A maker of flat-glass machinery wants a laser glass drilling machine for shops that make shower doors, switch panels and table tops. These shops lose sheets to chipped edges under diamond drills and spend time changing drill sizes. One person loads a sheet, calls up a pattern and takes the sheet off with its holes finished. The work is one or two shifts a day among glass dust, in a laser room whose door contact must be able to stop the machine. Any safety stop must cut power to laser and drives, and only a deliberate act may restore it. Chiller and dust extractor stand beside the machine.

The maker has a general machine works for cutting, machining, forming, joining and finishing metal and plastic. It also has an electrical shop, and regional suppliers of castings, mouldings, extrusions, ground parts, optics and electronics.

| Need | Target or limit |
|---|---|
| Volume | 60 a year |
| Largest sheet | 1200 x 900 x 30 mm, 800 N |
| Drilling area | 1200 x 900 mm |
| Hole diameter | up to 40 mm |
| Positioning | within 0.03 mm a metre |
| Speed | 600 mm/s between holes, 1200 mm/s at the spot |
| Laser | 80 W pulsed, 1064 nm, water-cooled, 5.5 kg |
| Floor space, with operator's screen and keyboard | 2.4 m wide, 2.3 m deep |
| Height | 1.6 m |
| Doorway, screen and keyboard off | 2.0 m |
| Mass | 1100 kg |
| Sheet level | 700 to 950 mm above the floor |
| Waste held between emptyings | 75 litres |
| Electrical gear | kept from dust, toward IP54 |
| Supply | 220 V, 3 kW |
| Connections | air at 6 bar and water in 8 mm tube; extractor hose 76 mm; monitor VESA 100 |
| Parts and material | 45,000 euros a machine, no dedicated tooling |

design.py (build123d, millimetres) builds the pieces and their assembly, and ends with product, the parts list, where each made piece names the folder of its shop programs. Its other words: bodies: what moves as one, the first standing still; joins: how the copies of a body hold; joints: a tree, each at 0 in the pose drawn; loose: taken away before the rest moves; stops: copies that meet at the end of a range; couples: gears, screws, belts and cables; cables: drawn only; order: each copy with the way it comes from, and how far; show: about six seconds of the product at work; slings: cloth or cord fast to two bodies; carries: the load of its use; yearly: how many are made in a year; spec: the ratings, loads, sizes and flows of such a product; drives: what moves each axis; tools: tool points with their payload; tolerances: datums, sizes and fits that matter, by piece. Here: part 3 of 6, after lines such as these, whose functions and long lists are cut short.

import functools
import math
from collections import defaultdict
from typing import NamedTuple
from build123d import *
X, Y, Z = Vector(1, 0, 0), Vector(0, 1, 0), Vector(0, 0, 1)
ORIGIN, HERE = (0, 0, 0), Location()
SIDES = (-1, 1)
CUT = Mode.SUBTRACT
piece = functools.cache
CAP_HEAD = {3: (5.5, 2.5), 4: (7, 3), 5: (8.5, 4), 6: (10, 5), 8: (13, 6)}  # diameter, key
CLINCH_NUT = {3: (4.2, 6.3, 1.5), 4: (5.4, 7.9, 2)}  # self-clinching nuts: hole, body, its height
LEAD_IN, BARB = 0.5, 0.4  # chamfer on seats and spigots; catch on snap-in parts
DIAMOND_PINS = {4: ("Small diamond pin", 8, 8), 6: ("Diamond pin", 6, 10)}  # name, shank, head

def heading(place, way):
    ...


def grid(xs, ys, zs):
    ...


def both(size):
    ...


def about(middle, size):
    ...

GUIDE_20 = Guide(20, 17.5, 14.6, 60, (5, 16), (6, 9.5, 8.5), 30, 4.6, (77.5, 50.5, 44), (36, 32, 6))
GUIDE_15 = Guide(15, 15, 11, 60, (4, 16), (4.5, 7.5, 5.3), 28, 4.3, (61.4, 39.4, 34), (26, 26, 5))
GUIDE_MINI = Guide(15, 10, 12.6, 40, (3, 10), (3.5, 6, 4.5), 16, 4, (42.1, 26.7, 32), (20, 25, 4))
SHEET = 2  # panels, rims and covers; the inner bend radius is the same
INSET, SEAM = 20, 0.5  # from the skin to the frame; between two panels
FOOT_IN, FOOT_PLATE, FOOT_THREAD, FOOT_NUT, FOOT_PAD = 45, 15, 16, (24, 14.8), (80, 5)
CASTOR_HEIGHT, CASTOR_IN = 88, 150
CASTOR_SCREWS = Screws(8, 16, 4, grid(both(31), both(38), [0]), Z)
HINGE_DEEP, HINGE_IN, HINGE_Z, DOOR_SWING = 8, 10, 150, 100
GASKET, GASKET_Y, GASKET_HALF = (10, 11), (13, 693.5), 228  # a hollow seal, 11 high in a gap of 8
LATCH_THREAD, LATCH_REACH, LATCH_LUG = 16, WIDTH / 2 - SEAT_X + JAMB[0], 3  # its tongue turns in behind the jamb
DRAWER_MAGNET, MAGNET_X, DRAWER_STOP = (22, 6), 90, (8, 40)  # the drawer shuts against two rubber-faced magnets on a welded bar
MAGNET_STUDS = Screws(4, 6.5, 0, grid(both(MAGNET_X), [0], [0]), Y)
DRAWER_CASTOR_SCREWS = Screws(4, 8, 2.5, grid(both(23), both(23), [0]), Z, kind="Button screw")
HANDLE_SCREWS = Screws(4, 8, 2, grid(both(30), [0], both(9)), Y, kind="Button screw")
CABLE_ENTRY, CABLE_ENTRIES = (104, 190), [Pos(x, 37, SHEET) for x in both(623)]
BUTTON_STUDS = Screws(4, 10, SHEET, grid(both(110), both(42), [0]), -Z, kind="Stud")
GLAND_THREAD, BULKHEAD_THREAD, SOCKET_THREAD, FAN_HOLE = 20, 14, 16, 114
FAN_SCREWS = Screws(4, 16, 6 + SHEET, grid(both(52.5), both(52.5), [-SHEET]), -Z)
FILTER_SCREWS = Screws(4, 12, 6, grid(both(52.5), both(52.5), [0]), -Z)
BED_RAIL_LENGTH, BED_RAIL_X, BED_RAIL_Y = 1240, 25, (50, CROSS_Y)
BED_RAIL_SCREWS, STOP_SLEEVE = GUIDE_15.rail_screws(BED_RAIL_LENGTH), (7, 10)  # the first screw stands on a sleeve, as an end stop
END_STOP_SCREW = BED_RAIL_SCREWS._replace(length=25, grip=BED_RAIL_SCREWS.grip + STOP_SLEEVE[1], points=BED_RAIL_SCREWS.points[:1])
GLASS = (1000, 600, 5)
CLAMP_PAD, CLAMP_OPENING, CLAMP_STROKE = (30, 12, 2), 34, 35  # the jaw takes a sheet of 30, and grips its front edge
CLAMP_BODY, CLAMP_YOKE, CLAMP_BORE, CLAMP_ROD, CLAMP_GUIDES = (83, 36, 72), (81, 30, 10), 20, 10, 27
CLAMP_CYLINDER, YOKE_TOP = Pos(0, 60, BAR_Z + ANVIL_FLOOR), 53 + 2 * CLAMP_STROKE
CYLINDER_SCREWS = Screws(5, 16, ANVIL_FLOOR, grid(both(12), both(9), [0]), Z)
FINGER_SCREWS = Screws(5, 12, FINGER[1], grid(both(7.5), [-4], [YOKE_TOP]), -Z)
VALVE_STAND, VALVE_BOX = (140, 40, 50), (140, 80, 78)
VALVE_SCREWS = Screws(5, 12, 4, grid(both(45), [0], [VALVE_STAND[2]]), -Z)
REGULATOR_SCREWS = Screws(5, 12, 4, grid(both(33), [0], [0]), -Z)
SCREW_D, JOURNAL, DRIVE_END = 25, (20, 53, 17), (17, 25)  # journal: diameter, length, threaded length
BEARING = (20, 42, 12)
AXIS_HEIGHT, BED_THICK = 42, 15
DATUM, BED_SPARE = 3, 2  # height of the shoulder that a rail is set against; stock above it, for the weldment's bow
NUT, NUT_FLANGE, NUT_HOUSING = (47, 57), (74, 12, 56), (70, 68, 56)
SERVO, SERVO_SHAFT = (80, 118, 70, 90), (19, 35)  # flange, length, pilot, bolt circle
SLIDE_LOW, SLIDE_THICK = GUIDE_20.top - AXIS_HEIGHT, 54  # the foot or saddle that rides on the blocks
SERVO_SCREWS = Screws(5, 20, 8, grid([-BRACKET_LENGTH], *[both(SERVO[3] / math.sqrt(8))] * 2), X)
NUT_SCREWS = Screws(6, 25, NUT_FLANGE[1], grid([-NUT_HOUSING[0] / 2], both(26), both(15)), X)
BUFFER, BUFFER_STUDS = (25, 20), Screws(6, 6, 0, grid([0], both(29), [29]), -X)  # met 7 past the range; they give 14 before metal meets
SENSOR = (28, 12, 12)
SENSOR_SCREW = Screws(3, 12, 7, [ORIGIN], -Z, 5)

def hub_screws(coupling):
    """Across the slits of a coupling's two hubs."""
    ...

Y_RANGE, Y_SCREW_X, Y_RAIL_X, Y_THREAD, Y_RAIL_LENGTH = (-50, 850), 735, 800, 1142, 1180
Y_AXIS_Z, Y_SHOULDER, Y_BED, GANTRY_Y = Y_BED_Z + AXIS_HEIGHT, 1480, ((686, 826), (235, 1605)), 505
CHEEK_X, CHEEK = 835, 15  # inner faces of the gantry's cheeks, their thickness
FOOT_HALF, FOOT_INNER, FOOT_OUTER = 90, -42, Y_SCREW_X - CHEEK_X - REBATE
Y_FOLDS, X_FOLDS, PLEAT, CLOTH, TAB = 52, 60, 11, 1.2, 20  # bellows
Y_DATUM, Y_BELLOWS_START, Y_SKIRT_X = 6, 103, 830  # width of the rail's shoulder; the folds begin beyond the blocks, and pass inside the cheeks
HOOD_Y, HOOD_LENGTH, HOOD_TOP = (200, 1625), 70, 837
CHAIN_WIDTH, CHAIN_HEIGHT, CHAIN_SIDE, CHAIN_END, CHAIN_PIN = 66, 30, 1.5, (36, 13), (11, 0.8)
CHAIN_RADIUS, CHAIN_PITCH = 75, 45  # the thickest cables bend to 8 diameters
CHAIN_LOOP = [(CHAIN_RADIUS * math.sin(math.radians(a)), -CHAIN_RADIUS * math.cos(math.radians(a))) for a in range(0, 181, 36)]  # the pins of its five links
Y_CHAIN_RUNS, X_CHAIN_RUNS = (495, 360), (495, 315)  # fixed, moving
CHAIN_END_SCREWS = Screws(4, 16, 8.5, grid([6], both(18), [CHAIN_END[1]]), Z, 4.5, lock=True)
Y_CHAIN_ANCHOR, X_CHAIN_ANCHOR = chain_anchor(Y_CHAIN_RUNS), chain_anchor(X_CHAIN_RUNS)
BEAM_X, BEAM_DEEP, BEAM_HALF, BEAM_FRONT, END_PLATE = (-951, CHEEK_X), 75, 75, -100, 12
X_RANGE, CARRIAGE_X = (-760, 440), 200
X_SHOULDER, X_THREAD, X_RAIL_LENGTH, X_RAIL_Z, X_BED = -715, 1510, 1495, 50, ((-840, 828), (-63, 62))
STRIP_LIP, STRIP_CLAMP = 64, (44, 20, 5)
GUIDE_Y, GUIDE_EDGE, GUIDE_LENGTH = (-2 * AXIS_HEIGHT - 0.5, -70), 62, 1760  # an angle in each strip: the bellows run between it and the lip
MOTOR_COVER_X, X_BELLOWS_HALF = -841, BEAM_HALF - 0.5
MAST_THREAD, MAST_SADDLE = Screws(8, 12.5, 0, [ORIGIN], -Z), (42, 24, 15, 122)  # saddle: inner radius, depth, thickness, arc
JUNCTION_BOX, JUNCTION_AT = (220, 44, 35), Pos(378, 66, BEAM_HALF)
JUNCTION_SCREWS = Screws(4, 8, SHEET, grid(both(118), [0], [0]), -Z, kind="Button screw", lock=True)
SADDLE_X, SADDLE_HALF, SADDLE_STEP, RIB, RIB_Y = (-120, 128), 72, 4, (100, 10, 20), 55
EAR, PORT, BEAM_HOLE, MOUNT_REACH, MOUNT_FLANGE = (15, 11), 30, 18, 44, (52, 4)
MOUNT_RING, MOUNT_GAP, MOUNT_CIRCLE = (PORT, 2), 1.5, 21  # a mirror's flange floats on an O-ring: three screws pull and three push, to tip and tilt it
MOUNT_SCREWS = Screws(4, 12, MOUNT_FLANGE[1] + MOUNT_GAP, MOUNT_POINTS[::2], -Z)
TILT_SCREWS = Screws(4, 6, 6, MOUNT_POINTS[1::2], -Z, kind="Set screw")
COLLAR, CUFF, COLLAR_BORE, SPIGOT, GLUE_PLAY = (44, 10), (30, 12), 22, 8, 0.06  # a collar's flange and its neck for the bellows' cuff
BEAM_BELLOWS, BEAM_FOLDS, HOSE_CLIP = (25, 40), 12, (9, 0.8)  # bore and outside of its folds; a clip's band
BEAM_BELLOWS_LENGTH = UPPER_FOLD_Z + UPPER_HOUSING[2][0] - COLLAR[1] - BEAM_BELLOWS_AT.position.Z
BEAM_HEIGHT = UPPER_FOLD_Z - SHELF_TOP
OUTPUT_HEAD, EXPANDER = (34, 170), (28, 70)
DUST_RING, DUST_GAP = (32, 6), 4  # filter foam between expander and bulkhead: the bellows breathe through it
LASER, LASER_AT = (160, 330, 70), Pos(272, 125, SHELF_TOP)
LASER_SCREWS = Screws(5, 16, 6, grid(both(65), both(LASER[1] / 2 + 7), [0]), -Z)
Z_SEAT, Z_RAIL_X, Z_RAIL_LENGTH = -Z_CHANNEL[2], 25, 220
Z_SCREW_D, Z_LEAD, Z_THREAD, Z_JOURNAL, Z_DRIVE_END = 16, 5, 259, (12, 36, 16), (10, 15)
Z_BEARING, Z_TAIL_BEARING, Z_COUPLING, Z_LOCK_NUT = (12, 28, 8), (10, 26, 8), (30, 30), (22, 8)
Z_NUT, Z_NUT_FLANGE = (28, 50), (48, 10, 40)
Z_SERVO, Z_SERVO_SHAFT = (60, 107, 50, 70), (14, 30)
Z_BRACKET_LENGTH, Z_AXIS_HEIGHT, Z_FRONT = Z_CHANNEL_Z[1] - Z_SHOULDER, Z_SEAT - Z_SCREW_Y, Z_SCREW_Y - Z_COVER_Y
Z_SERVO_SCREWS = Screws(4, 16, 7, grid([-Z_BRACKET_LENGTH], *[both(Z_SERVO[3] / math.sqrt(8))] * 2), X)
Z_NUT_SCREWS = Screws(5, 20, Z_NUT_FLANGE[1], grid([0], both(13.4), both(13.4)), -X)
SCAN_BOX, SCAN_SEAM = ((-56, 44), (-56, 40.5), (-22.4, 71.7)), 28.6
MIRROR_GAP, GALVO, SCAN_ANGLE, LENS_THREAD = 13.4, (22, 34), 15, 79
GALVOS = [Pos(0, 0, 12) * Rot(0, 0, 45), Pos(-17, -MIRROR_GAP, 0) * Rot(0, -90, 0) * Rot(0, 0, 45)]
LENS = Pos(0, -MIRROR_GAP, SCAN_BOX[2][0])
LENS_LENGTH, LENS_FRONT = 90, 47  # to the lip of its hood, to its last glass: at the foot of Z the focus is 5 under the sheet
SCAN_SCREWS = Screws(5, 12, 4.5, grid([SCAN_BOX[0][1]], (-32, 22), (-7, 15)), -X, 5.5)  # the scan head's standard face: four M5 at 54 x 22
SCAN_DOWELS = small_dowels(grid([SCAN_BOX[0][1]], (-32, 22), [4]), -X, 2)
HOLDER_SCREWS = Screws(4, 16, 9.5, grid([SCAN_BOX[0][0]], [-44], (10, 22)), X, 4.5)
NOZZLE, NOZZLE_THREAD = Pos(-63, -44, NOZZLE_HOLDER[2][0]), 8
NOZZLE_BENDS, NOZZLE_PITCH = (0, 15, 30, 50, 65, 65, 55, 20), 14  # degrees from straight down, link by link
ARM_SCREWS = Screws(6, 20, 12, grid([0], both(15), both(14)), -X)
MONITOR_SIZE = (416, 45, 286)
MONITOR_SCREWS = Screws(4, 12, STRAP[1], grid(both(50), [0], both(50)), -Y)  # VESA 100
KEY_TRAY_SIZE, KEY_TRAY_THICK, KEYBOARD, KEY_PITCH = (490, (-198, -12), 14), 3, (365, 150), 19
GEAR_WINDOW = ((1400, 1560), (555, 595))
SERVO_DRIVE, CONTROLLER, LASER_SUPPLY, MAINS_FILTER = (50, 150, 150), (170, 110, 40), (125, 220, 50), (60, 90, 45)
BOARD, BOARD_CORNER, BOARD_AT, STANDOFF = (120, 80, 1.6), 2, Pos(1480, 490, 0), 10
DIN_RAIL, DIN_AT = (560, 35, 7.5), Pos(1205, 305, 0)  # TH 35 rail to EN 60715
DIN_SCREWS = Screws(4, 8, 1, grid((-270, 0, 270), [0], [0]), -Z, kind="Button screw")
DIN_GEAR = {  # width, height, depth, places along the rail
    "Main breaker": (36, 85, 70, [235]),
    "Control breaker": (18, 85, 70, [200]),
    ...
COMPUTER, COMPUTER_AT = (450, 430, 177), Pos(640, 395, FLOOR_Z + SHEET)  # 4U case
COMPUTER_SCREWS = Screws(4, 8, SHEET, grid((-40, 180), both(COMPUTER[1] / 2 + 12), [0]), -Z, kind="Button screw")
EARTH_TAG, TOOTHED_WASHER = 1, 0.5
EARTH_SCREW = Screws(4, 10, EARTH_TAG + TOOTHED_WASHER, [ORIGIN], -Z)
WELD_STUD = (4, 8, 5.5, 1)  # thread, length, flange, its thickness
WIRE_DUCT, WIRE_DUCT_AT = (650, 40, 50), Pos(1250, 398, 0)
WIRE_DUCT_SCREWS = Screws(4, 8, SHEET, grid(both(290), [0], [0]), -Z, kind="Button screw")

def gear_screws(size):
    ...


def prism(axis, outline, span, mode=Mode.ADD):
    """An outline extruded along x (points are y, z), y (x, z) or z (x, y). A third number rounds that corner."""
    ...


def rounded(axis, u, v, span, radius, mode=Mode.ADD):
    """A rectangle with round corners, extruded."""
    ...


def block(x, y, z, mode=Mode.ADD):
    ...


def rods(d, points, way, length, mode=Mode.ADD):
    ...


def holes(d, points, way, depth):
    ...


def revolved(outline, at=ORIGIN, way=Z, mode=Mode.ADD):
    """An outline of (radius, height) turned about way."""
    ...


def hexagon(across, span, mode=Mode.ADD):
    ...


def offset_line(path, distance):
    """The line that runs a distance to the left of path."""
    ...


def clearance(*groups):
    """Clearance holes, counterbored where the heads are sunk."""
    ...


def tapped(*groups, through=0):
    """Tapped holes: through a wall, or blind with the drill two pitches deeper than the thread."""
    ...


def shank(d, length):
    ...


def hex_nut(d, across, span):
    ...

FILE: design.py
@piece
def make_threaded_rod(d, length):
    with BuildPart() as rod:
        revolved([*shank(d, length), (0, 0)])
    return rod.part


@piece
def make_foot_nut():
    return hex_nut(FOOT_THREAD, FOOT_NUT[0], (0, FOOT_NUT[1]))


@piece
def make_mast_nut():
    return hex_nut(MAST_THREAD.d, 13, (0, 6.8))


@piece
def make_stud_nut():
    return hex_nut(BUTTON_STUDS.d, 7, (0, 3.2))


@piece
def make_clinch_nut(d):
    hole, body, height = CLINCH_NUT[d]
    with BuildPart() as nut:
        revolved([(d / 2, -0.9), (hole / 2, -0.9), (hole / 2, 0), (body / 2, 0), (body / 2, height), (d / 2, height)])
    return nut.part


@piece
def make_weld_stud():
    d, length, flange, thick = WELD_STUD
    with BuildPart() as stud:
        revolved([(0, 0), (flange / 2, 0), (flange / 2, thick), (d / 2, thick), (d / 2, length), (0, length)])
    return stud.part


@piece
def make_clinch_stud():
    with BuildPart() as stud:
        rods(BUTTON_STUDS.d, [ORIGIN], Z, BUTTON_STUDS.length)
    return stud.part


@piece
def make_standoff():
    with BuildPart() as standoff:
        hexagon(5.5, (0, STANDOFF))
        rods(3, [ORIGIN], -Z, 6)
        holes(3, [(0, 0, STANDOFF)], -Z, 6)
    return standoff.part


@piece
def make_stop_sleeve():
    with BuildPart() as sleeve:
        rods(STOP_SLEEVE[0], [ORIGIN], Z, STOP_SLEEVE[1])
        holes(END_STOP_SCREW.d + 0.2, [ORIGIN], Z, STOP_SLEEVE[1])
    return sleeve.part


@piece
def make_thumb_screw():
    with BuildPart() as screw:
        revolved([(0, 0), (2, 0), (2, 20), (4, 20), (4, 26), (8, 26), (8, 29.5), (0, 29.5)])
    return screw.part


@piece
def make_slot_nut():
    with BuildPart() as nut:
        prism("z", [(-2.2, -7.8), (-2.2, 7.8), (-4.9, 7.8), (-8.7, 3.9), (-8.7, -3.9), (-4.9, -7.8)], about(0, 44))
        holes(ARM_SCREWS.d, grid([0], [0], both(14)), -X, 9)
    return nut.part


# ---------------------------------------------------------------- Bought: guides, screws, bearings and servos


def rail_section(guide, length, play=0, mode=Mode.ADD):
    w, n, h = guide.width / 2 + play, guide.waist / 2 + play, guide.height
    half = [(w, 0), (w, 0.45 * h), (n, 0.58 * h), (n, 0.68 * h), (w, 0.8 * h), (w, h + play)]
    prism("x", half + [(-y, z) for y, z in half[::-1]], about(0, length), mode)


def rail(guide, length):
    screws = guide.rail_screws(length)
    with BuildPart() as part:
        rail_section(guide, length)
        with Locations(*screws.back(guide.height)):
            CounterBoreHole(guide.hole[0] / 2, guide.hole[1] / 2, guide.hole[2])
    return part.part


def rail_block(guide):
    length, steel, width = guide.block
    with BuildPart() as part:
        block(about(0, steel), about(0, width), (guide.gap, guide.top))
        block(about(0, length), about(0, width - 1), (guide.gap, guide.top - 1))  # end caps and seals
        rail_section(guide, length, 0.15, CUT)
        holes(guide.screw[0], guide.block_screws(0, 0).points, -Z, guide.taps[2])
    return part.part


@piece
def make_y_rail():
    return rail(GUIDE_20, Y_RAIL_LENGTH)


@piece
def make_x_rail():
    return rail(GUIDE_20, X_RAIL_LENGTH)


@piece
def make_z_rail():
    return rail(GUIDE_MINI, Z_RAIL_LENGTH)


@piece
def make_bed_rail():
    return rail(GUIDE_15, BED_RAIL_LENGTH)


@piece
def make_rail_block():
    return rail_block(GUIDE_20)


@piece
def make_z_rail_block():
    return rail_block(GUIDE_MINI)


@piece
def make_bed_rail_block():
    return rail_block(GUIDE_15)


CIRCLIPS = {20: (19, 1.2, 4, 2.6, 2, 3.6), 10: (9.6, 1, 3.3, 1.8, 1.5, 2.4)}  # DIN 471: groove, thickness, lug, width, plier holes, gap


def ball_screw(d, thread, journal, drive_end, tail_bearing):
    (tail, _, width), (groove, thick, *_) = tail_bearing, CIRCLIPS[tail_bearing[0]]
    start, clip = -journal[1] - drive_end[1], thread + width
    steps = [(drive_end[0], start, -journal[1]), (journal[0], -journal[1], 0), (d, 0, thread), (tail, thread, clip), (groove, clip, clip + thick + 0.1), (tail, clip + thick + 0.1, clip + 4)]
    with BuildPart() as screw:
        revolved([(0, start), *((size / 2, x) for size, *span in steps for x in span), (0, clip + 4)], way=X)
    return screw.part


@piece
def make_y_ball_screw():
    return ball_screw(SCREW_D, Y_THREAD, JOURNAL, DRIVE_END, BEARING)


@piece
def make_x_ball_screw():
    return ball_screw(SCREW_D, X_THREAD, JOURNAL, DRIVE_END, BEARING)


@piece
def make_z_ball_screw():
    return ball_screw(Z_SCREW_D, Z_THREAD, Z_JOURNAL, Z_DRIVE_END, Z_TAIL_BEARING)


def ball_nut(d, size, flange, screws):
    face, way = (screws.points[0][0], 0, 0), screws.way
    with BuildPart() as nut:
        rods(flange[0], [face], -way, flange[1])
        block(both(100), both(100), about(0, flange[2]), Mode.INTERSECT)
        rods(size[0] - 0.02, [face], way, size[1] - flange[1])
        holes(d + 0.4, [Vector(face) - way * flange[1]], way, size[1])
        clearance(screws)
    return nut.part


@piece
def make_ball_nut():
    return ball_nut(SCREW_D, NUT, NUT_FLANGE, NUT_SCREWS)


@piece
def make_z_ball_nut():
    return ball_nut(Z_SCREW_D, Z_NUT, Z_NUT_FLANGE, Z_NUT_SCREWS)


@piece
def make_inner_ring(bore, outside, width):
    with BuildPart() as ring:
        rods(bore + 0.32 * (outside - bore), [ORIGIN], Z, width)
        holes(bore, [ORIGIN], Z, width)
    return ring.part


@piece
def make_outer_ring(bore, outside, width):
    """With the balls and seals."""
    inner, land, r = (bore + 0.32 * (outside - bore)) / 2 + 0.1, (outside - 0.32 * (outside - bore)) / 2, outside / 2
    with BuildPart() as ring:
        revolved([(inner, 0.3), (land, 0.3), (land, 0), (r, 0), (r, width), (land, width), (land, width - 0.3), (inner, width - 0.3)])
    return ring.part


@piece
def make_circlip(shaft):
    groove, thick, lug, width, eye, gap = CIRCLIPS[shaft]
    inner, across = groove / 2, gap / 2 + eye
    with BuildPart() as clip:
        with BuildSketch() as flat:
            with Locations((0, 0.2 * width)):
                Circle(inner + 0.8 * width)  # off centre: the ring thins toward its lugs
            with Locations(*grid(both(across), [-0.6 * inner], [0])):
                Rectangle(2 * eye, inner + lug, align=(Align.CENTER, Align.MAX))
            Circle(inner + lug, mode=Mode.INTERSECT)
            Circle(inner, mode=CUT)
            Rectangle(gap, inner + 2 * lug, align=(Align.CENTER, Align.MAX), mode=CUT)
            fillet(flat.vertices(), 0.15 * width)
            with Locations(*grid(both(across), [-math.sqrt((inner + lug - eye) ** 2 - across**2)], [0])):
                Circle(eye / 2, mode=CUT)
        extrude(amount=thick)
    return clip.part


@piece
def make_lock_nut(d, outside, width):
    with BuildPart() as nut:
        rods(outside, [ORIGIN], Z, width)
        holes(d, [ORIGIN], Z, width)
        with Locations((0, 0, width / 2)), PolarLocations(outside / 2, 4):
            Box(4, 4, width, mode=CUT)
    return nut.part


@piece
def make_coupling(outside, length, screw_end, motor_end):
    """Two slit clamping hubs and their spider, along z from the screw's side."""
    with BuildPart() as coupling:
        hub, r = 0.36 * length, outside / 2
        revolved([(0, 0), (r, 0), (r, hub), (r - 1, hub), (r - 1, length - hub), (r, length - hub), (r, length), (0, length)])
        holes(screw_end, [ORIGIN], Z, length / 2)
        holes(motor_end, [(0, 0, length)], -Z, length / 2)
        for span in ((0, hub), (length - hub, length)):
            block((0, r), both(0.5), span, CUT)
        clearance(hub_screws((outside, length)))
        tapped(hub_screws((outside, length)), through=r)
    return coupling.part


def servo(size, shaft, screws):
    """Its flange lies on x = 0 and its shaft points to +x."""
    flange, length, pilot, circle = size
    half, relief = flange / 2, circle / math.sqrt(8) - CAP_HEAD[screws.d][0] / 2 - 1.5
    with BuildPart() as case:
        rounded("x", both(half), both(half), (-length, 0), 4)
        for y in SIDES:
            for z in SIDES:
                block((-length, -screws.grip), (y * relief, y * half), (z * relief, z * half), CUT)
        rods(pilot - 0.02, [ORIGIN], X, 3)
        holes(shaft[0] + 0.2, [(3, 0, 0)], -X, 63)
        block((14 - length, 44 - length), (half, half + 14), both(12))  # keyed socket for power, brake and encoder
        clearance(screws._replace(points=[(0, y, z) for _, y, z in screws.points]))
    return case.part


def servo_shaft(shaft):
    with BuildPart() as part:
        rods(shaft[0], [(-59.5, 0, 0)], X, 59.5 + shaft[1])
    return part.part


@piece
def make_servo():
    return servo(SERVO, SERVO_SHAFT, SERVO_SCREWS)


@piece
def make_servo_shaft():
    return servo_shaft(SERVO_SHAFT)


ENCODER_CAP = 14


@piece
def make_z_servo():
    with BuildPart() as case:
        add(servo(Z_SERVO, Z_SERVO_SHAFT, Z_SERVO_SCREWS))
        block((-Z_SERVO[1], ENCODER_CAP - Z_SERVO[1]), both(50), both(50), CUT)
        for turn in (90, 180, 270):  # ribs along the three free faces
            with Locations(Rot(turn, 0, 0)), Locations(*grid([(ENCODER_CAP - Z_SERVO[1] - 12) / 2], [Z_SERVO[0] / 2], range(-12, 13, 8))):
                Box(Z_SERVO[1] - ENCODER_CAP - 12, 3, 3.5, mode=CUT)
    return case.part


@piece
def make_z_encoder():
    with BuildPart() as cap:
        rounded("x", about(0, Z_SERVO[0]), about(0, Z_SERVO[0]), (-Z_SERVO[1], ENCODER_CAP - Z_SERVO[1]), 19)
        holes(9, Z_SERVO_SCREWS.moved(Pos(Z_BRACKET_LENGTH, 0, 0)).points, -X, Z_SERVO[1])
    return cap.part


@piece
def make_z_servo_shaft():
    return servo_shaft(Z_SERVO_SHAFT)


@piece
def make_buffer():
    with BuildPart() as buffer:
        revolved([*shank(BUFFER_STUDS.d, BUFFER_STUDS.length), (BUFFER[0] / 2, 0), (BUFFER[0] / 2, BUFFER[1] - 1), (BUFFER[0] / 2 - 1, BUFFER[1]), (0, BUFFER[1])])
    return buffer.part


@piece
def make_limit_sensor():
    with BuildPart() as sensor:
        block(about(0, SENSOR[0]), about(0, SENSOR[1]), (0, SENSOR[2]))
        clearance(SENSOR_SCREW)
    return sensor.part


# ---------------------------------------------------------------- Bought: bellows and drag chains


def pleats(start, end, valley, depth, folds=Y_FOLDS):
    return [(start + (end - start) * k / (2 * folds), valley + depth * (k % 2)) for k in range(2 * folds + 1)]


def y_bellows(end, closed=False):
    """Roof and skirts over a Y slide, from the gantry foot to a hood, whose edge is at x = end. Both skirts ride on the rail's bed."""
    way, foot_top, hood_top, low = math.copysign(1, end), SLIDE_LOW + SLIDE_THICK, HOOD_TOP - Y_AXIS_Z, -AXIS_HEIGHT
    start, stop, inner, outer = way * Y_BELLOWS_START, end - way * 3, CLOTH - FOOT_INNER, Y_SCREW_X - Y_SKIRT_X + PLEAT

    def body(less):
        with BuildPart() as solid:
            prism("y", [(start, low), *pleats(start, stop, foot_top + 1 + CLOTH - less, PLEAT), (stop, low)], both(100))
            prism("z", pleats(start, stop, inner - less, PLEAT) + pleats(start, stop, outer + less, -PLEAT)[::-1], both(70), Mode.INTERSECT)
        return solid.part

    with BuildPart() as bellows:
        add(body(0))
        add(body(CLOTH), mode=CUT)
        block((way, start), (outer - PLEAT, inner), (foot_top, foot_top + 1 + CLOTH))  # hook-and-loop tabs
        block((way, start), (inner - CLOTH, inner), (low, foot_top))
        block((stop, stop + way * CLOTH), (outer, inner), (low + DATUM if closed else foot_top + 1, hood_top + CLOTH))
        block((stop, end + way * TAB), (outer, inner), (hood_top, hood_top + CLOTH))
    return bellows.part


Y_BELLOWS_ENDS = (HOOD_Y[0] + HOOD_LENGTH / 2 - GANTRY_Y, HOOD_Y[1] - HOOD_LENGTH / 2 - GANTRY_Y)


@piece
def make_right_front_bellows():
    return y_bellows(Y_BELLOWS_ENDS[0], closed=True)


@piece
def make_right_rear_bellows():
    return y_bellows(Y_BELLOWS_ENDS[1])


@piece
def make_left_front_bellows():
    return y_bellows(-Y_BELLOWS_ENDS[0], closed=True)


@piece
def make_left_rear_bellows():
    return y_bellows(-Y_BELLOWS_ENDS[1])


def x_bellows(end):
    """A flat apron in the strips' guides, from the saddle's ribs to the motor cover or the right cheek, at x = end."""
    way, back, height = math.copysign(1, end - CARRIAGE_X), GUIDE_Y[0] - 0.5, both(X_BELLOWS_HALF)
    rib, frame = CARRIAGE_X + way * RIB[0] / 2, (back - PLEAT - CLOTH, back)
    folds = pleats(rib + way * CLOTH, end - way * CLOTH, back, -PLEAT, X_FOLDS)
    with BuildPart() as bellows:
        prism("z", folds + [(x, y - CLOTH) for x, y in folds[::-1]], height)
        block((rib, rib + way * CLOTH), frame, height)  # end frames, with hook-and-loop tape
        block((end - way * CLOTH, end), frame, height)
        if way < 0:
            block((end - TAB, end + CLOTH), (BEAM_FRONT + SHEET, BEAM_FRONT + SHEET + CLOTH), both(STRIP_LIP - 1))
    return bellows.part


@piece
def make_left_x_bellows():
    return x_bellows(MOTOR_COVER_X)


@piece
def make_right_x_bellows():
    return x_bellows(CHEEK_X)


@piece
def make_beam_bellows():
    (bore, outside), (cuff, cuff_length), length = BEAM_BELLOWS, CUFF, BEAM_BELLOWS_LENGTH
    folds = pleats(cuff_length, length - cuff_length, bore / 2, (outside - bore) / 2, BEAM_FOLDS)[1:-1]
    inside = [(cuff / 2, 0), (cuff / 2, cuff_length), *((r, z) for z, r in folds), (cuff / 2, length - cuff_length), (cuff / 2, length)]
    with BuildPart() as bellows:
        revolved(inside + [(r + CLOTH, z) for r, z in inside[::-1]])
    return bellows.part


@piece
def make_hose_clip():
    (width, band), grip = HOSE_CLIP, CUFF[0] / 2 + CLOTH - 0.2
    with BuildPart() as clip:
        revolved([(grip, -width / 2), (grip + band, -width / 2), (grip + band, width / 2), (grip, width / 2)])
        block((grip + band / 2, grip + 7), both(6), about(0, width))  # the worm and its head
        rods(7, [(grip + 3.5, -6, 0)], -Y, 7)
    return clip.part


def drag_chain(runs, anchor):
    radius, pitch = CHAIN_RADIUS, CHAIN_PITCH
    half, inner = CHAIN_HEIGHT / 2, CHAIN_WIDTH / 2 - CHAIN_SIDE
    pivots = [*((x, -radius) for x in range(-runs[0], 0, pitch)), *CHAIN_LOOP, *((-x, radius) for x in range(pitch, runs[1] + 1, pitch))]
    links = [Pos((a[0] + b[0]) / 2, 0, (a[1] + b[1]) / 2) * Rot(0, -math.degrees(math.atan2(b[1] - a[1], b[0] - a[0])), 0) for a, b in zip(pivots, pivots[1:])]
    with BuildPart() as chain:
        for s in SIDES:
            prism("y", offset_line(pivots, half) + offset_line(pivots, -half)[::-1], (s * inner, s * CHAIN_WIDTH / 2))
            rods(CHAIN_PIN[0], [(x, s * CHAIN_WIDTH / 2, z) for x, z in (*pivots[1:-2], (CHAIN_END[0] / 2 - runs[1], radius))], Y * s, CHAIN_PIN[1])
        with Locations(*links[1:-1]), Locations(*grid([0], [0], (1.2 - half, 0, half - 1.2))):
            Box(0.4 * pitch, 2 * inner, 2)  # cross bars, and the shelf between cables and hoses
        block((-runs[0], 24 - runs[0]), both(inner), (-radius - half, -radius - half + SHEET))
        clearance(anchor)
    return chain.part


@piece
def make_y_drag_chain():
    return drag_chain(Y_CHAIN_RUNS, Y_CHAIN_ANCHOR)


@piece
def make_x_drag_chain():
    return drag_chain(X_CHAIN_RUNS, X_CHAIN_ANCHOR)


@piece
def make_chain_end():
    with BuildPart() as end:
        block(about(0, CHAIN_END[0]), about(0, CHAIN_WIDTH), (0, CHAIN_END[1]))
        for s in SIDES:  # cheeks that spring over the last link's pins
            rounded("y", about(0, CHAIN_END[0] - 10), (4 - CHAIN_HEIGHT, CHAIN_END[1]), (s * CHAIN_WIDTH / 2, s * (CHAIN_WIDTH / 2 + CHAIN_SIDE)), 5)
        holes(CHAIN_PIN[0] + 0.1, [(0, -CHAIN_WIDTH, -CHAIN_HEIGHT / 2)], Y, 2 * CHAIN_WIDTH)
        clearance(CHAIN_END_SCREWS)
    return end.part


# ---------------------------------------------------------------- Bought: laser and optics


@piece
def make_laser_source():
    width, length, height = LASER
    with BuildPart() as laser:
        rounded("y", about(0, width), (0, height), about(0, length), 3)
        block(about(0, width), about(0, length + 28), (0, LASER_SCREWS.grip))  # cold plate
        rods(13, grid((20, 45), [length / 2], [22]), Y, 18)  # water in and out
        rods(14, [(-5, length / 2, BEAM_HEIGHT)], Y, 18)  # the fibre's boot
        block((-30, 5), (length / 2, length / 2 + 18), (12, 30))  # power and control socket
        clearance(LASER_SCREWS)
    return laser.part


@piece
def make_output_head():
    with BuildPart() as head:
        revolved([(5, 0), (OUTPUT_HEAD[0] / 2, 0), (OUTPUT_HEAD[0] / 2, OUTPUT_HEAD[1]), (7, OUTPUT_HEAD[1]), (5, OUTPUT_HEAD[1] + 30), (0, OUTPUT_HEAD[1] + 30), (0, 12), (5, 12)], way=Y)
        holes(22, [ORIGIN], Y, 7)
    return head.part


@piece
def make_beam_expander():
    r, length = EXPANDER[0] / 2, EXPANDER[1]
    with BuildPart() as expander:
        revolved([(8, 6), (11, 6), (11, 0), (r, 0), (r, -length + 22), (r + 2, -length + 22), (r + 2, -length), (8, -length)], way=Y)
    return expander.part


FOLD_MIRROR = Rot(45, 0, 0)  # faces down and toward +y


@piece
def make_mirror_mount():
    with BuildPart() as mount:
        rods(PORT - 0.1, [(0, 0, MOUNT_REACH)], -Z, 5)  # a short pilot; below it there is room to tilt
        rods(PORT - 3, [(0, 0, MOUNT_REACH)], -Z, MOUNT_REACH + 15)
        with Locations(FOLD_MIRROR * Pos(0, 0, 4 - 30)):
            Box(60, 80, 60, mode=CUT)
        rods(MOUNT_FLANGE[0], [(0, 0, MOUNT_REACH)], Z, MOUNT_FLANGE[1])
        clearance(MOUNT_SCREWS)
        tapped(TILT_SCREWS._replace(way=Z), through=MOUNT_SCREWS.grip)
    return mount.part


@piece
def make_mount_ring():
    bore, cord = MOUNT_RING
    with BuildPart() as ring:
        Torus((bore + cord) / 2, cord / 2)
    return ring.part


@piece
def make_dust_ring():
    with BuildPart() as ring:
        rods(DUST_RING[0], [ORIGIN], Y, DUST_RING[1])
        holes(BEAM_HOLE, [ORIGIN], Y, DUST_RING[1])
    return ring.part


@piece
def make_fold_mirror():
    with BuildPart() as glass:
        rods(25, [ORIGIN], heading(FOLD_MIRROR, Z), 4)
    return glass.part


def scan_shell(span, room):
    x, y, _ = SCAN_BOX
    rounded("z", x, y, span, 3)
    block((x[0] + 8, x[1] - 12), (y[0] + 3, y[1] - 3), room, CUT)


@piece
def make_scan_head():
    x, y, z = SCAN_BOX
    with BuildPart() as head:
        scan_shell((z[0], SCAN_SEAM), (z[0] + 9, SCAN_SEAM))
        block((-14, x[1]), both(16), (16, SCAN_SEAM))  # seats of the two galvanometers
        block((x[0], -24), about(-MIRROR_GAP, 30), (z[0] + 9, 14))
        for galvo in GALVOS:
            holes(GALVO[0], [galvo.position], heading(galvo, Z), GALVO[1])
        holes(LENS_THREAD, [LENS.position], Z, 9)
        holes(10, [(x[1], 0, 0)], -X, 13)  # beam inlet
        for level in range(-12, 14, 5):  # cooling ribs
            block((x[0] + 22, x[1] - 14), (y[0], y[0] + 1.5), (level, level + 2.5), CUT)
        holes(SCAN_SCREWS.d, SCAN_SCREWS.points, -X, 9)
        holes(SCAN_DOWELS.d, SCAN_DOWELS.points, -X, 9)
        holes(HOLDER_SCREWS.d, HOLDER_SCREWS.points, X, 8)
    return head.part


@piece
def make_scan_head_lid():
    with BuildPart() as lid:
        scan_shell((SCAN_SEAM, SCAN_BOX[2][1]), (SCAN_SEAM, SCAN_BOX[2][1] - 3))
    return lid.part


@piece
def make_scanner_driver():
    with BuildPart() as driver:
        block((-45, 30), (-33, 17), (52, SCAN_BOX[2][1] - 3))
    return driver.part


@piece
def make_scanner_plug():
    with BuildPart() as plug:
        prism("z", [(SCAN_BOX[0][1], -34), (70, -34), (92, -16), (92, -2), (70, 16), (SCAN_BOX[0][1], 16)], (53, 68))
    return plug.part


@piece
def make_galvanometer():
    with BuildPart() as motor:
        rods(GALVO[0], [ORIGIN], Z, GALVO[1])
        holes(4.1, [ORIGIN], Z, GALVO[1] - 4)
    return motor.part


def scan_mirror(gap, length):
    with BuildPart() as rotor:
        rods(4, [(0, 0, -gap + length / 2)], Z, gap - length / 2 + GALVO[1] - 4.5)
        block(both(7), both(0.8), about(-gap, length))
    return rotor.part


@piece
def make_first_scan_mirror():
    return scan_mirror(GALVOS[0].position.Z, 13)


@piece
def make_second_scan_mirror():
    return scan_mirror(-GALVOS[1].position.X, 24)


@piece
def make_field_lens():
    with BuildPart() as barrel:
        revolved([(35, 8), (LENS_THREAD / 2, 8), (LENS_THREAD / 2, 0), (43, 0), (43, -32), (50, -34), (50, -LENS_LENGTH), (47, -LENS_LENGTH), (47, -LENS_FRONT - 2), (33, -LENS_FRONT - 2), (33, -LENS_FRONT), (35, -LENS_FRONT), (35, -20), (33, -20), (33, -17), (35, -17)])
    return barrel.part

@piece
def make_lens_glass():
    with BuildPart() as glass:
        revolved([(0, -LENS_FRONT), (35, -LENS_FRONT), (35, -20), (32, -20), (20, -13), (0, -10)])
    return glass.part


NOZZLE_WAYS = [Vector(-math.sin(math.radians(a)), 0, -math.cos(math.radians(a))) for a in NOZZLE_BENDS]
NOZZLE_JOINTS = [sum(NOZZLE_WAYS[:k], Vector()) * NOZZLE_PITCH - Z * 14 for k in range(len(NOZZLE_WAYS) + 1)]


@piece
def make_nozzle_nipple():
    with BuildPart() as nipple:
        hexagon(14, (-14, 0))
        rods(NOZZLE_THREAD, [ORIGIN], Z, 8)
        holes(5, [(0, 0, 8)], -Z, 22)
    return nipple.part


@piece
def make_nozzle_hose():
    """Its links are bent by hand to aim at the hole, and stay so; drawn as one piece"""
    with BuildPart() as hose:
        for at, way in zip(NOZZLE_JOINTS, NOZZLE_WAYS):
            revolved([(0, 0), (5, 0), (8, 4), (8, 8), (5.5, NOZZLE_PITCH), (0, NOZZLE_PITCH)], at, way)
        with Locations(*NOZZLE_JOINTS[1:-1]):
            Sphere(6.2)
        for at, way in zip(NOZZLE_JOINTS, NOZZLE_WAYS):
            holes(5, [at - way * 0.9], way, NOZZLE_PITCH + 1.8)
    return hose.part


@piece
def make_nozzle_tip():
    with BuildPart() as tip:
        revolved([(2.5, 0), (7, 0), (8, 8), (2.5, 24), (1.5, 24)], NOZZLE_JOINTS[-1], NOZZLE_WAYS[-1])
    return tip.part


@piece
def make_air_fitting():
    with BuildPart() as fitting:
        revolved([(1.2, -4), (2.5, -4), (2.5, 0), (5.5, 0), (5.5, 18), (3, 18), (3, 4), (1.2, 4)])
    return fitting.part


# ---------------------------------------------------------------- Bought: feet, castors and door furniture


@piece
def make_levelling_foot():
    with BuildPart() as foot:
        r, low = FOOT_PAD[0] / 2, FOOT_PAD[1]
        revolved([(0, low), (r, low), (r, 11), (34, 17), (14, 28), (FOOT_THREAD / 2, 28), (FOOT_THREAD / 2, 135), (0, 135)])
        hexagon(22, (28, 38))
    return foot.part


@piece
def make_foot_pad():
    with BuildPart() as pad:
        rods(FOOT_PAD[0], [ORIGIN], Z, FOOT_PAD[1])
    return pad.part


CASTOR_WHEEL, DRAWER_WHEEL = (75, 36, 22), (63, 22, 18)  # diameter, width, trail


def castor_fork(wheel, screws):
    d, width, trail = wheel
    axle, reach = d / 2 - CASTOR_HEIGHT, [abs(v) + screws.d + 1.5 for v in screws.points[0][:2]]
    with BuildPart() as fork:
        rounded("z", both(reach[0]), both(reach[1]), (-screws.grip, 0), 5)
        rods(width + 16, [ORIGIN], -Z, 11)
        for s in SIDES:
            prism("x", [(-14, -9), (14, -9), (trail + 10, axle, 6), (trail, axle - 12, 6), (trail - 14, axle)], (s * (width / 2 + 1), s * (width / 2 + 4)))
        rods(8, [(-width / 2 - 1, trail, axle)], X, width + 2)
        clearance(screws)
    return fork.part


def castor_wheel(wheel):
    d, width, trail = wheel
    with BuildPart() as part:
        revolved([(4.1, 0), (d / 2 - 3, 0), (d / 2, 3), (d / 2, width - 3), (d / 2 - 3, width), (4.1, width)], (-width / 2, trail, d / 2 - CASTOR_HEIGHT), X)
    return part.part


@piece
def make_castor_fork():
    return castor_fork(CASTOR_WHEEL, CASTOR_SCREWS)


@piece
def make_castor_wheel():
    return castor_wheel(CASTOR_WHEEL)


@piece
def make_drawer_castor_fork():
    return castor_fork(DRAWER_WHEEL, DRAWER_CASTOR_SCREWS)


@piece
def make_drawer_castor_wheel():
    return castor_wheel(DRAWER_WHEEL)


BAIL = (48, -7, -55, 6)  # half width, stand-off, drop, wire


@piece
def make_handle_plate():
    with BuildPart() as plate:
        rounded("y", both(52), both(17), (-HANDLE_SCREWS.grip, 0), 3)
        rods(BAIL[3] + 4.4, [(-22, BAIL[1], 0)], X, 44)
        holes(BAIL[3] + 0.2, [(-22, BAIL[1], 0)], X, 44)
        clearance(HANDLE_SCREWS)
    return plate.part


@piece
def make_handle_bail():
    half, y, drop, wire = BAIL
    with BuildPart() as bail:
        with BuildLine() as loop:
            FilletPolyline((0.2, y, 0), (half, y, 0), (half, y, drop), (-half, y, drop), (-half, y, 0), (-0.2, y, 0), radius=7)
        with BuildSketch(Plane((0.2, y, 0), z_dir=X)):
            Circle(wire / 2)
        sweep(path=loop.line)
    return bail.part


@piece
def make_handle_grip():
    with BuildPart() as grip:
        revolved([(BAIL[3] / 2, 0), (6.5, 0), (6.5, 80), (BAIL[3] / 2, 80)], (-40, BAIL[1], BAIL[2]), X)
    return grip.part


@piece
def make_drawer_magnet():
    with BuildPart() as magnet:
        revolved([*shank(MAGNET_STUDS.d, MAGNET_STUDS.length), (DRAWER_MAGNET[0] / 2, 0), (DRAWER_MAGNET[0] / 2, DRAWER_MAGNET[1]), (0, DRAWER_MAGNET[1])])
    return magnet.part


@piece
def make_hinge_frame_leaf():
    """Its two knuckles hold the door's leaf between them, either way up."""
    leg = HINGE_DEEP - INSET
    with BuildPart() as leaf:
        block((leg, leg + 1), (-10, 3), both(18))
        for s in SIDES:
            block((leg, 0), (-3.5, 3), (s * 9.2, s * 18))
            rods(10, [(0, 0, s * 9.2)], Z * s, 8.8)
        holes(5, [(0, 0, -18)], Z, 36)
    return leaf.part


@piece
def make_hinge_pin():
    with BuildPart() as pin:
        revolved([(0, -18), (2, -18), (2.5, -17), (2.5, 18), (4, 18), (4, 20), (0, 20)])
    return pin.part


@piece
def make_hinge_door_leaf():
    with BuildPart() as leaf:
        rods(10, [(0, 0, -9)], Z, 18)
        block((2, HINGE_DEEP - SHEET), (0, 12), both(9))
        holes(5.1, [(0, 0, -9)], Z, 18)
    return leaf.part


@piece
def make_door_gasket():
    (width, thick), face = GASKET, HINGE_DEEP - SHEET
    with BuildPart() as gasket:
        block((face - thick, face), GASKET_Y, both(GASKET_HALF))
        block((face - thick, face), (GASKET_Y[0] + width, GASKET_Y[1] - width), both(GASKET_HALF - width), CUT)
    return gasket.part


@piece
def make_latch_barrel():
    with BuildPart() as barrel:
        revolved([(4.1, 1), (10, 1), (10, 0), (LATCH_THREAD / 2, 0), (LATCH_THREAD / 2, 0.2 - LATCH_REACH), (4.1, 0.2 - LATCH_REACH)])
        block(both(10), (0, 10), (-LATCH_REACH, LATCH_LUG + 0.2 - LATCH_REACH), CUT)  # leaves the tongue's lug a quarter turn
    return barrel.part


@piece
def make_latch_nut():
    return hex_nut(LATCH_THREAD, 20, (-SHEET - 4, -SHEET))


@piece
def make_latch_lever():
    with BuildPart() as lever:
        rounded("z", both(41), both(10), (1.2, 6), 4)
        rods(8, [(0, 0, 1.2)], -Z, LATCH_REACH + 1.2)
    return lever.part


@piece
def make_latch_tongue():
    with BuildPart() as tongue:
        ramp = [(-9, -LATCH_REACH), (9, -LATCH_REACH), (21, -LATCH_REACH - 6.5)]  # draws the door onto its gasket
        prism("y", ramp + [(x, z - 3) for x, z in ramp[::-1]], (-9, 36))
        block((0.05, 7), (0.05, 7), (-LATCH_REACH, LATCH_LUG - LATCH_REACH))
        holes(8.2, [(0, 0, -LATCH_REACH)], Z, LATCH_LUG)
    return tongue.part


# ---------------------------------------------------------------- Bought: controls and fittings; z points out of their panel


@piece
def make_button_barrel():
    with BuildPart() as barrel:
        revolved([(0, -18), (11, -18), (11, 0), (14.75, 0), (14.75, 8.8), (12.5, 11), (11.4, 11), (11.4, 1), (0, 1)])
    return barrel.part


@piece
def make_button_cap():
    with BuildPart() as cap:
        revolved([(0, 5), (11.25, 5), (11.25, 10.2), (10.4, 11), (0, 11)])
    return cap.part


@piece
def make_stop_button_head():
    with BuildPart() as head:
        rods(40, [(0, 0, 20)], Z, 19)
        fillet(head.edges().group_by(Axis.Z)[-1], 9)
        rods(22.5, [(0, 0, 6)], Z, 14)
    return head.part


@piece
def make_switch_knob():
    with BuildPart() as knob:
        rods(22.5, [(0, 0, 1.2)], Z, 14)
        rounded("z", both(6), both(24), (12, 28), 5)
    return knob.part


@piece
def make_switch_key():
    """The lock's cylinder, with the key in it."""
    with BuildPart() as key:
        rods(22.5, [(0, 0, 1.2)], Z, 12)
        block(both(1), both(4), (12, 20))
        rounded("x", both(10), (18, 38), both(1), 6)
    return key.part


@piece
def make_button_nut():
    with BuildPart() as nut:
        revolved([(11, -SHEET), (14, -SHEET), (14, -SHEET - 5), (11, -SHEET - 5)])
    return nut.part


@piece
def make_contact_block():
    with BuildPart() as contacts:
        rounded("z", both(15), both(20), (-24, -14), 2)
        block(both(10), both(19), (-52, -24))
        holes(22.1, [(0, 0, -14)], -Z, 4)
        holes(6.6, grid(both(5), both(14), [-52]), Z, 2)  # terminals
    return contacts.part


@piece
def make_usb_socket():
    with BuildPart() as socket:
        block(both(10), both(6), (0, 1.5))
        block(both(8.4), both(4.4), (-24, 0))
        catch = -SHEET - 0.2
        prism("y", [(-8.5 - BARB, catch), (8.5 + BARB, catch), (8.4, catch - 4), (-8.4, catch - 4)], both(2))
        block(both(6.3), both(2.6), (-9, 1.5), CUT)
    return socket.part


@piece
def make_mains_gland():
    with BuildPart() as gland:
        hexagon(24, (0, 20))
        revolved([(0, -10), (GLAND_THREAD / 2, -10), (GLAND_THREAD / 2, 20), (11, 20), (8, 28), (0, 28)])
        holes(12, [(0, 0, -10)], Z, 38)
    return gland.part


@piece
def make_gland_nut():
    return hex_nut(GLAND_THREAD, 26, (-SHEET - 5, -SHEET))


@piece
def make_interlock_socket():
    with BuildPart() as socket:
        revolved([(0, -15), (SOCKET_THREAD / 2, -15), (SOCKET_THREAD / 2, 0), (10, 0), (10, 4), (6, 4), (6, -5), (4.2, -5), (4.2, 3.5), (0, 3.5)])
    return socket.part


@piece
def make_socket_nut():
    return hex_nut(SOCKET_THREAD, 19, (-SHEET - 3, -SHEET))


@piece
def make_cable_entry():
    """The frame only: its slit foam, which closes round the cables, is left out"""
    with BuildPart() as frame:
        for more, span, mode in ((4, (0, 2), Mode.ADD), (0, (-6, 0), Mode.ADD), (0.8, (-6, -SHEET), Mode.ADD), (-2, (-6, 2), CUT)):
            rounded("z", *(about(0, size + 2 * more) for size in CABLE_ENTRY), span, 6 + more, mode)
    return frame.part


@piece
def make_cable_bush(d, length):
    with BuildPart() as bush:
        r, catch = d / 2, -length - 0.3
        revolved([(r - 1.2, 1.5), (r + 2, 1.5), (r + 2, 0), (r, 0), (r, catch), (r + BARB, catch), (r - 0.5, catch - 3), (r - 1.2, catch - 3)])
        with Locations((0, 0, catch)):
            for turn in (0, 90):
                Box(2 * d, 1.5, 30, rotation=(0, 0, turn), mode=CUT)
    return bush.part


@piece
def make_window_trim():
    with BuildPart() as trim:
        for more, span, mode in ((4, (SHEET, SHEET + 2), Mode.ADD), (0, (-3, SHEET), Mode.ADD), (0.8, (-3, 0), Mode.ADD), (-2, (-3, SHEET + 2), CUT)):
            rounded("z", *((low - more, high + more) for low, high in GEAR_WINDOW), (span[0] - SHEET, span[1] - SHEET), 15 + more, mode)
    return trim.part


@piece
def make_toothed_washer():
    with BuildPart() as washer:
        revolved([(2.15, 0), (4, 0), (4, TOOTHED_WASHER), (2.15, TOOTHED_WASHER)])
    return washer.part


@piece
def make_bulkhead_union():
    with BuildPart() as union:
        hexagon(17, (0, 8))
        rods(BULKHEAD_THREAD, [(0, 0, -22)], Z, 38)
        holes(8, [(0, 0, -22)], Z, 38)
    return union.part


@piece
def make_union_nut():
    return hex_nut(BULKHEAD_THREAD, 17, (-SHEET - 4, -SHEET))


@piece
def make_fan_frame():
    with BuildPart() as frame:
        rounded("z", both(60), both(60), (-SHEET - 25, -SHEET), 5)
        holes(FAN_HOLE, [ORIGIN], -Z, 30)
        block(both(58), both(3), (-SHEET - 3, -SHEET))
        rods(8, [(0, 0, -SHEET)], -Z, 20)
        holes(FAN_SCREWS.d, FAN_SCREWS.points, -Z, 25)
    return frame.part


@piece
def make_fan_rotor():
    with BuildPart() as rotor:
        rods(42, [(0, 0, -7)], -Z, 18)
        with Locations((0, 0, -16)), PolarLocations(36, 7):
            Box(36, 22, 1.5, rotation=(40, 0, 0))
        holes(8.1, [(0, 0, -7)], -Z, 15.2)
    return rotor.part


@piece
def make_vent_grille():
    with BuildPart() as grille:
        rounded("z", both(62), both(62), (0, FILTER_SCREWS.grip), 5)
        with Locations((0, 0, FILTER_SCREWS.grip / 2)), GridLocations(1, 10, 1, 9):
            Box(92, 7, FILTER_SCREWS.grip, mode=CUT)
        clearance(FILTER_SCREWS)
    return grille.part


@piece
def make_valve_box():
    """The base of the box, with its two solenoid valves."""
    (length, width, _), low = VALVE_BOX, VALVE_STAND[2]
    with BuildPart() as base:
        block(about(0, length), (-18, width - 18), (low, low + VALVE_SCREWS.grip))
        for x in both(14):
            block(about(x, 22), (-10, width - 26), (low, low + 40))
        clearance(VALVE_SCREWS)
    return base.part


@piece
def make_valve_box_lid():
    (length, width, height), low = VALVE_BOX, VALVE_STAND[2] + VALVE_SCREWS.grip
    with BuildPart() as lid:
        rounded("z", about(0, length), (-18, width - 18), (low, VALVE_STAND[2] + height), 5)
        rounded("z", about(0, length - 5), (-15.5, width - 20.5), (low, VALVE_STAND[2] + height - 2.5), 3, CUT)
    return lid.part


@piece
def make_air_regulator():
    with BuildPart() as regulator:
        rounded("z", both(41), both(14), (0, REGULATOR_SCREWS.grip), 4)
        rods(28, [ORIGIN], Z, 34)
        rounded("z", both(25), both(20), (33, 100), 4)
        clearance(REGULATOR_SCREWS)
    return regulator.part


@piece
def make_clamp_cylinder():
    length, width, height = CLAMP_BODY
    with BuildPart() as cylinder:
        rounded("z", about(0, length), about(0, width), (0, height), 3)
        holes(CLAMP_BORE + 0.1, [(0, 0, height - 10)], -Z, CLAMP_STROKE + 14)
        holes(CLAMP_ROD + 0.1, [(0, 0, height)], -Z, 10)
        holes(CLAMP_ROD + 0.1, grid(both(CLAMP_GUIDES), [0], [height]), -Z, height)
        holes(CYLINDER_SCREWS.d, CYLINDER_SCREWS.points, Z, 10)
    return cylinder.part


@piece
def make_clamp_rod():
    """Piston, rod, two guide rods and their yoke."""
    (length, width, thick), piston_top = CLAMP_YOKE, CLAMP_BODY[2] - 10.05
    with BuildPart() as rod:
        rounded("z", about(0, length), about(0, width), (YOKE_TOP - thick, YOKE_TOP), 3)
        rods(CLAMP_ROD, grid(both(CLAMP_GUIDES), [0], [YOKE_TOP]), -Z, YOKE_TOP - CLAMP_STROKE - 2)
        rods(CLAMP_ROD, [(0, 0, YOKE_TOP)], -Z, YOKE_TOP - piston_top)
        rods(CLAMP_BORE, [(0, 0, piston_top)], -Z, 13)
        holes(FINGER_SCREWS.d, FINGER_SCREWS.points, -Z, thick - 1)
    return rod.part


@piece
def make_clamp_pad():
    with BuildPart() as pad:
        block(about(0, CLAMP_PAD[0]), about(0, CLAMP_PAD[1]), (0, CLAMP_PAD[2]))
    return pad.part


@piece
def make_junction_box():
    length, width, height = JUNCTION_BOX
    with BuildPart() as box:
        rounded("z", about(0, length), about(0, width), (0, height), 3)
        block(about(0, length + 28), both(10), (0, SHEET))
        clearance(JUNCTION_SCREWS)
    return box.part


@piece
def make_glass_sheet():
    with BuildPart() as glass:
        block((-GLASS[0], 0), (0, GLASS[1]), (0, GLASS[2]))
    return glass.part


def screen(margin, depths, mode=Mode.ADD):
    """The bezel's opening, grown by a margin, between two depths behind its face."""
    width, deep, height = MONITOR_SIZE
    block(both(width / 2 - 7 + margin), [depth - deep for depth in depths], (15 - margin - height / 2, height / 2 - 7 + margin), mode)


@piece
def make_monitor():
    width, deep, height = MONITOR_SIZE
    with BuildPart() as monitor:
        rounded("y", about(0, width), about(0, height), (-deep, 16 - deep), 4)
        rounded("y", both(140), both(95), (16 - deep, 0), 20)
        screen(0, (0, 1), CUT)
        screen(4, (1, 4), CUT)
        holes(MONITOR_SCREWS.d, MONITOR_SCREWS.points, -Y, 11)
    return monitor.part


@piece
def make_monitor_screen():
    with BuildPart() as panel:
        screen(2, (1, 3))
    return panel.part


@piece
def make_keyboard():
    with BuildPart() as keyboard:
        rounded("z", about(0, KEYBOARD[0]), about(0, KEYBOARD[1]), (0, 16), 6)
        with Locations((0, 0, 19)), GridLocations(KEY_PITCH, KEY_PITCH + 3, 18, 6):
            Box(KEY_PITCH - 4, KEY_PITCH - 2, 6)
    return keyboard.part


@piece
def make_mouse():
    with BuildPart() as mouse:
        for z, shift, width, length in ((0, 0, 28, 51), (10, 0, 30, 54), (21, -6, 24, 42), (28, -12, 9, 16)):
            with BuildSketch(Plane.XY.offset(z)), Locations((0, shift)):
                Ellipse(width, length)
        loft()
    return mouse.part


# ---------------------------------------------------------------- Bought: electrical gear


def terminal_points(size, row):
    """Along the upper (1) or lower (-1) edge of a unit's front."""
    width, height, depth = size[:3]
    count = max(1, int(width // 16))
    return [((k - (count - 1) / 2) * 14, row * (height / 2 - 9), depth) for k in range(count)]


def terminals(*size):
    holes(6.5, terminal_points(size, 1) + terminal_points(size, -1), -Z, 4)


@piece
def make_earth_tag():
    with BuildPart() as tag:
        rounded("z", both(5), (-5, 14), (0, EARTH_TAG), 4)
        rods(5, [(0, 10, 2.6)], Y, 10)
        holes(4.3, [ORIGIN], Z, EARTH_TAG)
    return tag.part


def screwed_gear(size):
    width, height, depth = size
    with BuildPart() as gear:
        block(about(0, width), about(0, height), (0, depth))
        block(about(0, width - 10), about(0, height + 24), (0, SHEET))
        block(about(0, width - 16), about(0, height - 50), (depth, depth + 3))
        terminals(*size)
        clearance(gear_screws(size))
    return gear.part


@piece
def make_servo_drive():
    return screwed_gear(SERVO_DRIVE)


@piece
def make_motion_controller():
    return screwed_gear(CONTROLLER)


@piece
def make_laser_supply():
    return screwed_gear(LASER_SUPPLY)


@piece
def make_mains_filter():
    return screwed_gear(MAINS_FILTER)


@piece
def make_din_rail():
    length, width, height = DIN_RAIL
    with BuildPart() as part:
        path = [(-width / 2, height - 1), (-13.5, height - 1), (-13.5, 0), (13.5, 0), (13.5, height - 1), (width / 2, height - 1)]
        prism("x", path + offset_line(path, 1)[::-1], about(0, length))
        clearance(DIN_SCREWS)
    return part.part


@piece
def make_din_gear(name):
    width, height, depth, _ = DIN_GEAR[name]
    with BuildPart() as gear:
        block(about(0, width), about(0, height), (4, depth))
        block(about(0, width), about(0, DIN_RAIL[1]), (DIN_RAIL[2] - 1, DIN_RAIL[2]), CUT)
        block(about(0, width), about(0, DIN_RAIL[1] - 1.2), (4, DIN_RAIL[2]), CUT)  # the clip's barbs hook under the rail's lips
        block(about(0, width), about(0, min(45, height - 30)), (depth, depth + 6))
        terminals(width, height, depth)
    return gear.part


@piece
def make_wire_duct():
    length, width, height = WIRE_DUCT
    with BuildPart() as duct:
        block(about(0, length), about(0, width), (0, height))
        block(about(0, length), about(0, width - 2 * SHEET), (SHEET, height), CUT)
        with Locations((0, 0, height)), GridLocations(25, 1, 25, 1):
            Box(13, width, 2 * height - 20, mode=CUT)
        clearance(WIRE_DUCT_SCREWS)
    return duct.part


@piece
def make_computer():
    length, width, height = COMPUTER
    with BuildPart() as computer:
        block(about(0, length), about(0, width), (0, height))
        block(about(0, length), about(0, width + 48), (0, SHEET))
        with Locations((length / 2, -70, height / 2)), Locations(*grid([0], [0], range(-60, 61, 15))):
            Box(6, 220, 6, mode=CUT)  # air inlet
        clearance(COMPUTER_SCREWS)
    return computer.part


# ---------------------------------------------------------------- Assembly

PLACES, BODIES, JOINS = defaultdict(list), defaultdict(list), []
ALONG_X = Rot(0, 90, 0)  # lays a turned piece along a screw


def facing(at, way):
    return Plane(Vector(at), z_dir=way).location


def listed(vector):
    return [round(v, 3) + 0 for v in vector]


def join(kind, these, those):
    """Joins copies in pairs; the shorter list is repeated."""
    JOINS.extend([these[k % len(these)], those[k % len(those)], kind] for k in range(max(len(these), len(those))))


class Bench:
    """A sub-assembly. It notes where each copy lies, what it moves with, and the moves that take it off again."""

    def __init__(self, body, frame=HERE):
        self.body, self.frame, self.steps = body, frame, []

    def lay(self, name, places=HERE, body=None):
        first = len(PLACES[name])
        PLACES[name] += [self.frame * place for place in ([places] if isinstance(places, Location) else places)]
        copies = [f"{name}-{k + 1}" for k in range(first, len(PLACES[name]))]
        BODIES[body or self.body] += copies
        return copies

    def step(self, copies, *moves):
        moves, step = [heading(self.frame, move) for move in moves], {"put": copies}
        if len(moves) == 1:
            step |= {"from": listed(moves[0].normalized()), "travel": round(moves[0].length)}
        elif moves:
            step["path"] = [listed(move) for move in moves]
        self.steps.append(step)
        return copies

    def put(self, name, places=HERE, *moves, body=None):
        return self.step(self.lay(name, places, body), *moves)

    def unit(self, names, places=HERE, *moves):
        """The parts of a bought unit, in one step."""
        return self.step([copy for name in names for copy in self.lay(name, places)], *moves)

    def screw(self, *groups, body=None):
        copies = []
        for screws in groups:
            name, up = f"{screws.kind} M{screws.d}x{screws.length}" + screws.lock * ", thread lock", -screws.way
            if screws.kind in ("Dowel", "Small dowel", "Stud"):
                name, up = screws.kind, screws.way
            if screws.kind == "Shoulder screw":
                name = screws.kind
            copies += self.put(name, [facing(at, up) for at in screws.back(screws.grip)], -screws.way * (screws.length + screws.sunk + 12), body=body)
        return copies

    def dowel(self, dowels, into, body=None):
        join("press", self.screw(dowels, body=body), [into])

    def locate(self, dowels, into, toward):
        """A dowel and a diamond pin, where the holes that they point toward are not reamed with theirs."""
        first, second = map(Vector, dowels.points)
        self.dowel(dowels._replace(points=[first]), into)
        at = Plane(second, x_dir=second - first, z_dir=toward).location
        join("press", self.put(DIAMOND_PINS[dowels.d][0], at, -dowels.way * 30), [into])

    def clinch(self, name, place, *groups):
        """A sheet with the nuts for these screws pressed in."""
        sheet = self.put(name, place)
        for screws in groups:
            join("press", self.put(f"Clinch nut M{screws.d}", [facing(at, screws.way) for at in screws.back(-SHEET)], screws.way * 12), sheet)
        return sheet

    def put_clinched(self, name, place, groups, *moves):
        aside = Bench(self.body, self.frame)
        sheet = aside.clinch(name, place, *groups)
        self.bring(name.lower(), aside, *moves)
        return sheet

    def bring(self, title, other, *moves):
        self.steps.append({"group": title, "steps": other.steps})
        self.step([f"@{title}"], *moves)


machine = Bench("base")


def fit_earth_stud(bench, at, sheet):
    join("weld", bench.put("Weld stud", at, heading(at, Z) * 30), [sheet])


def fit_earth_tag(bench, at, on_stud=False):
    """The washer lies under the tag, so that its teeth bite through paint or anodising."""
    at, out = at * Pos(0, 0, WELD_STUD[3] * on_stud), heading(at, Z) * 30
    bench.put("Toothed washer", at, out)
    bench.put("Earth tag", at * Pos(0, 0, TOOTHED_WASHER), out)
    if on_stud:
        bench.put("Stud nut", at * Pos(0, 0, EARTH_SCREW.grip), out)
    else:
        bench.screw(EARTH_SCREW.moved(at))
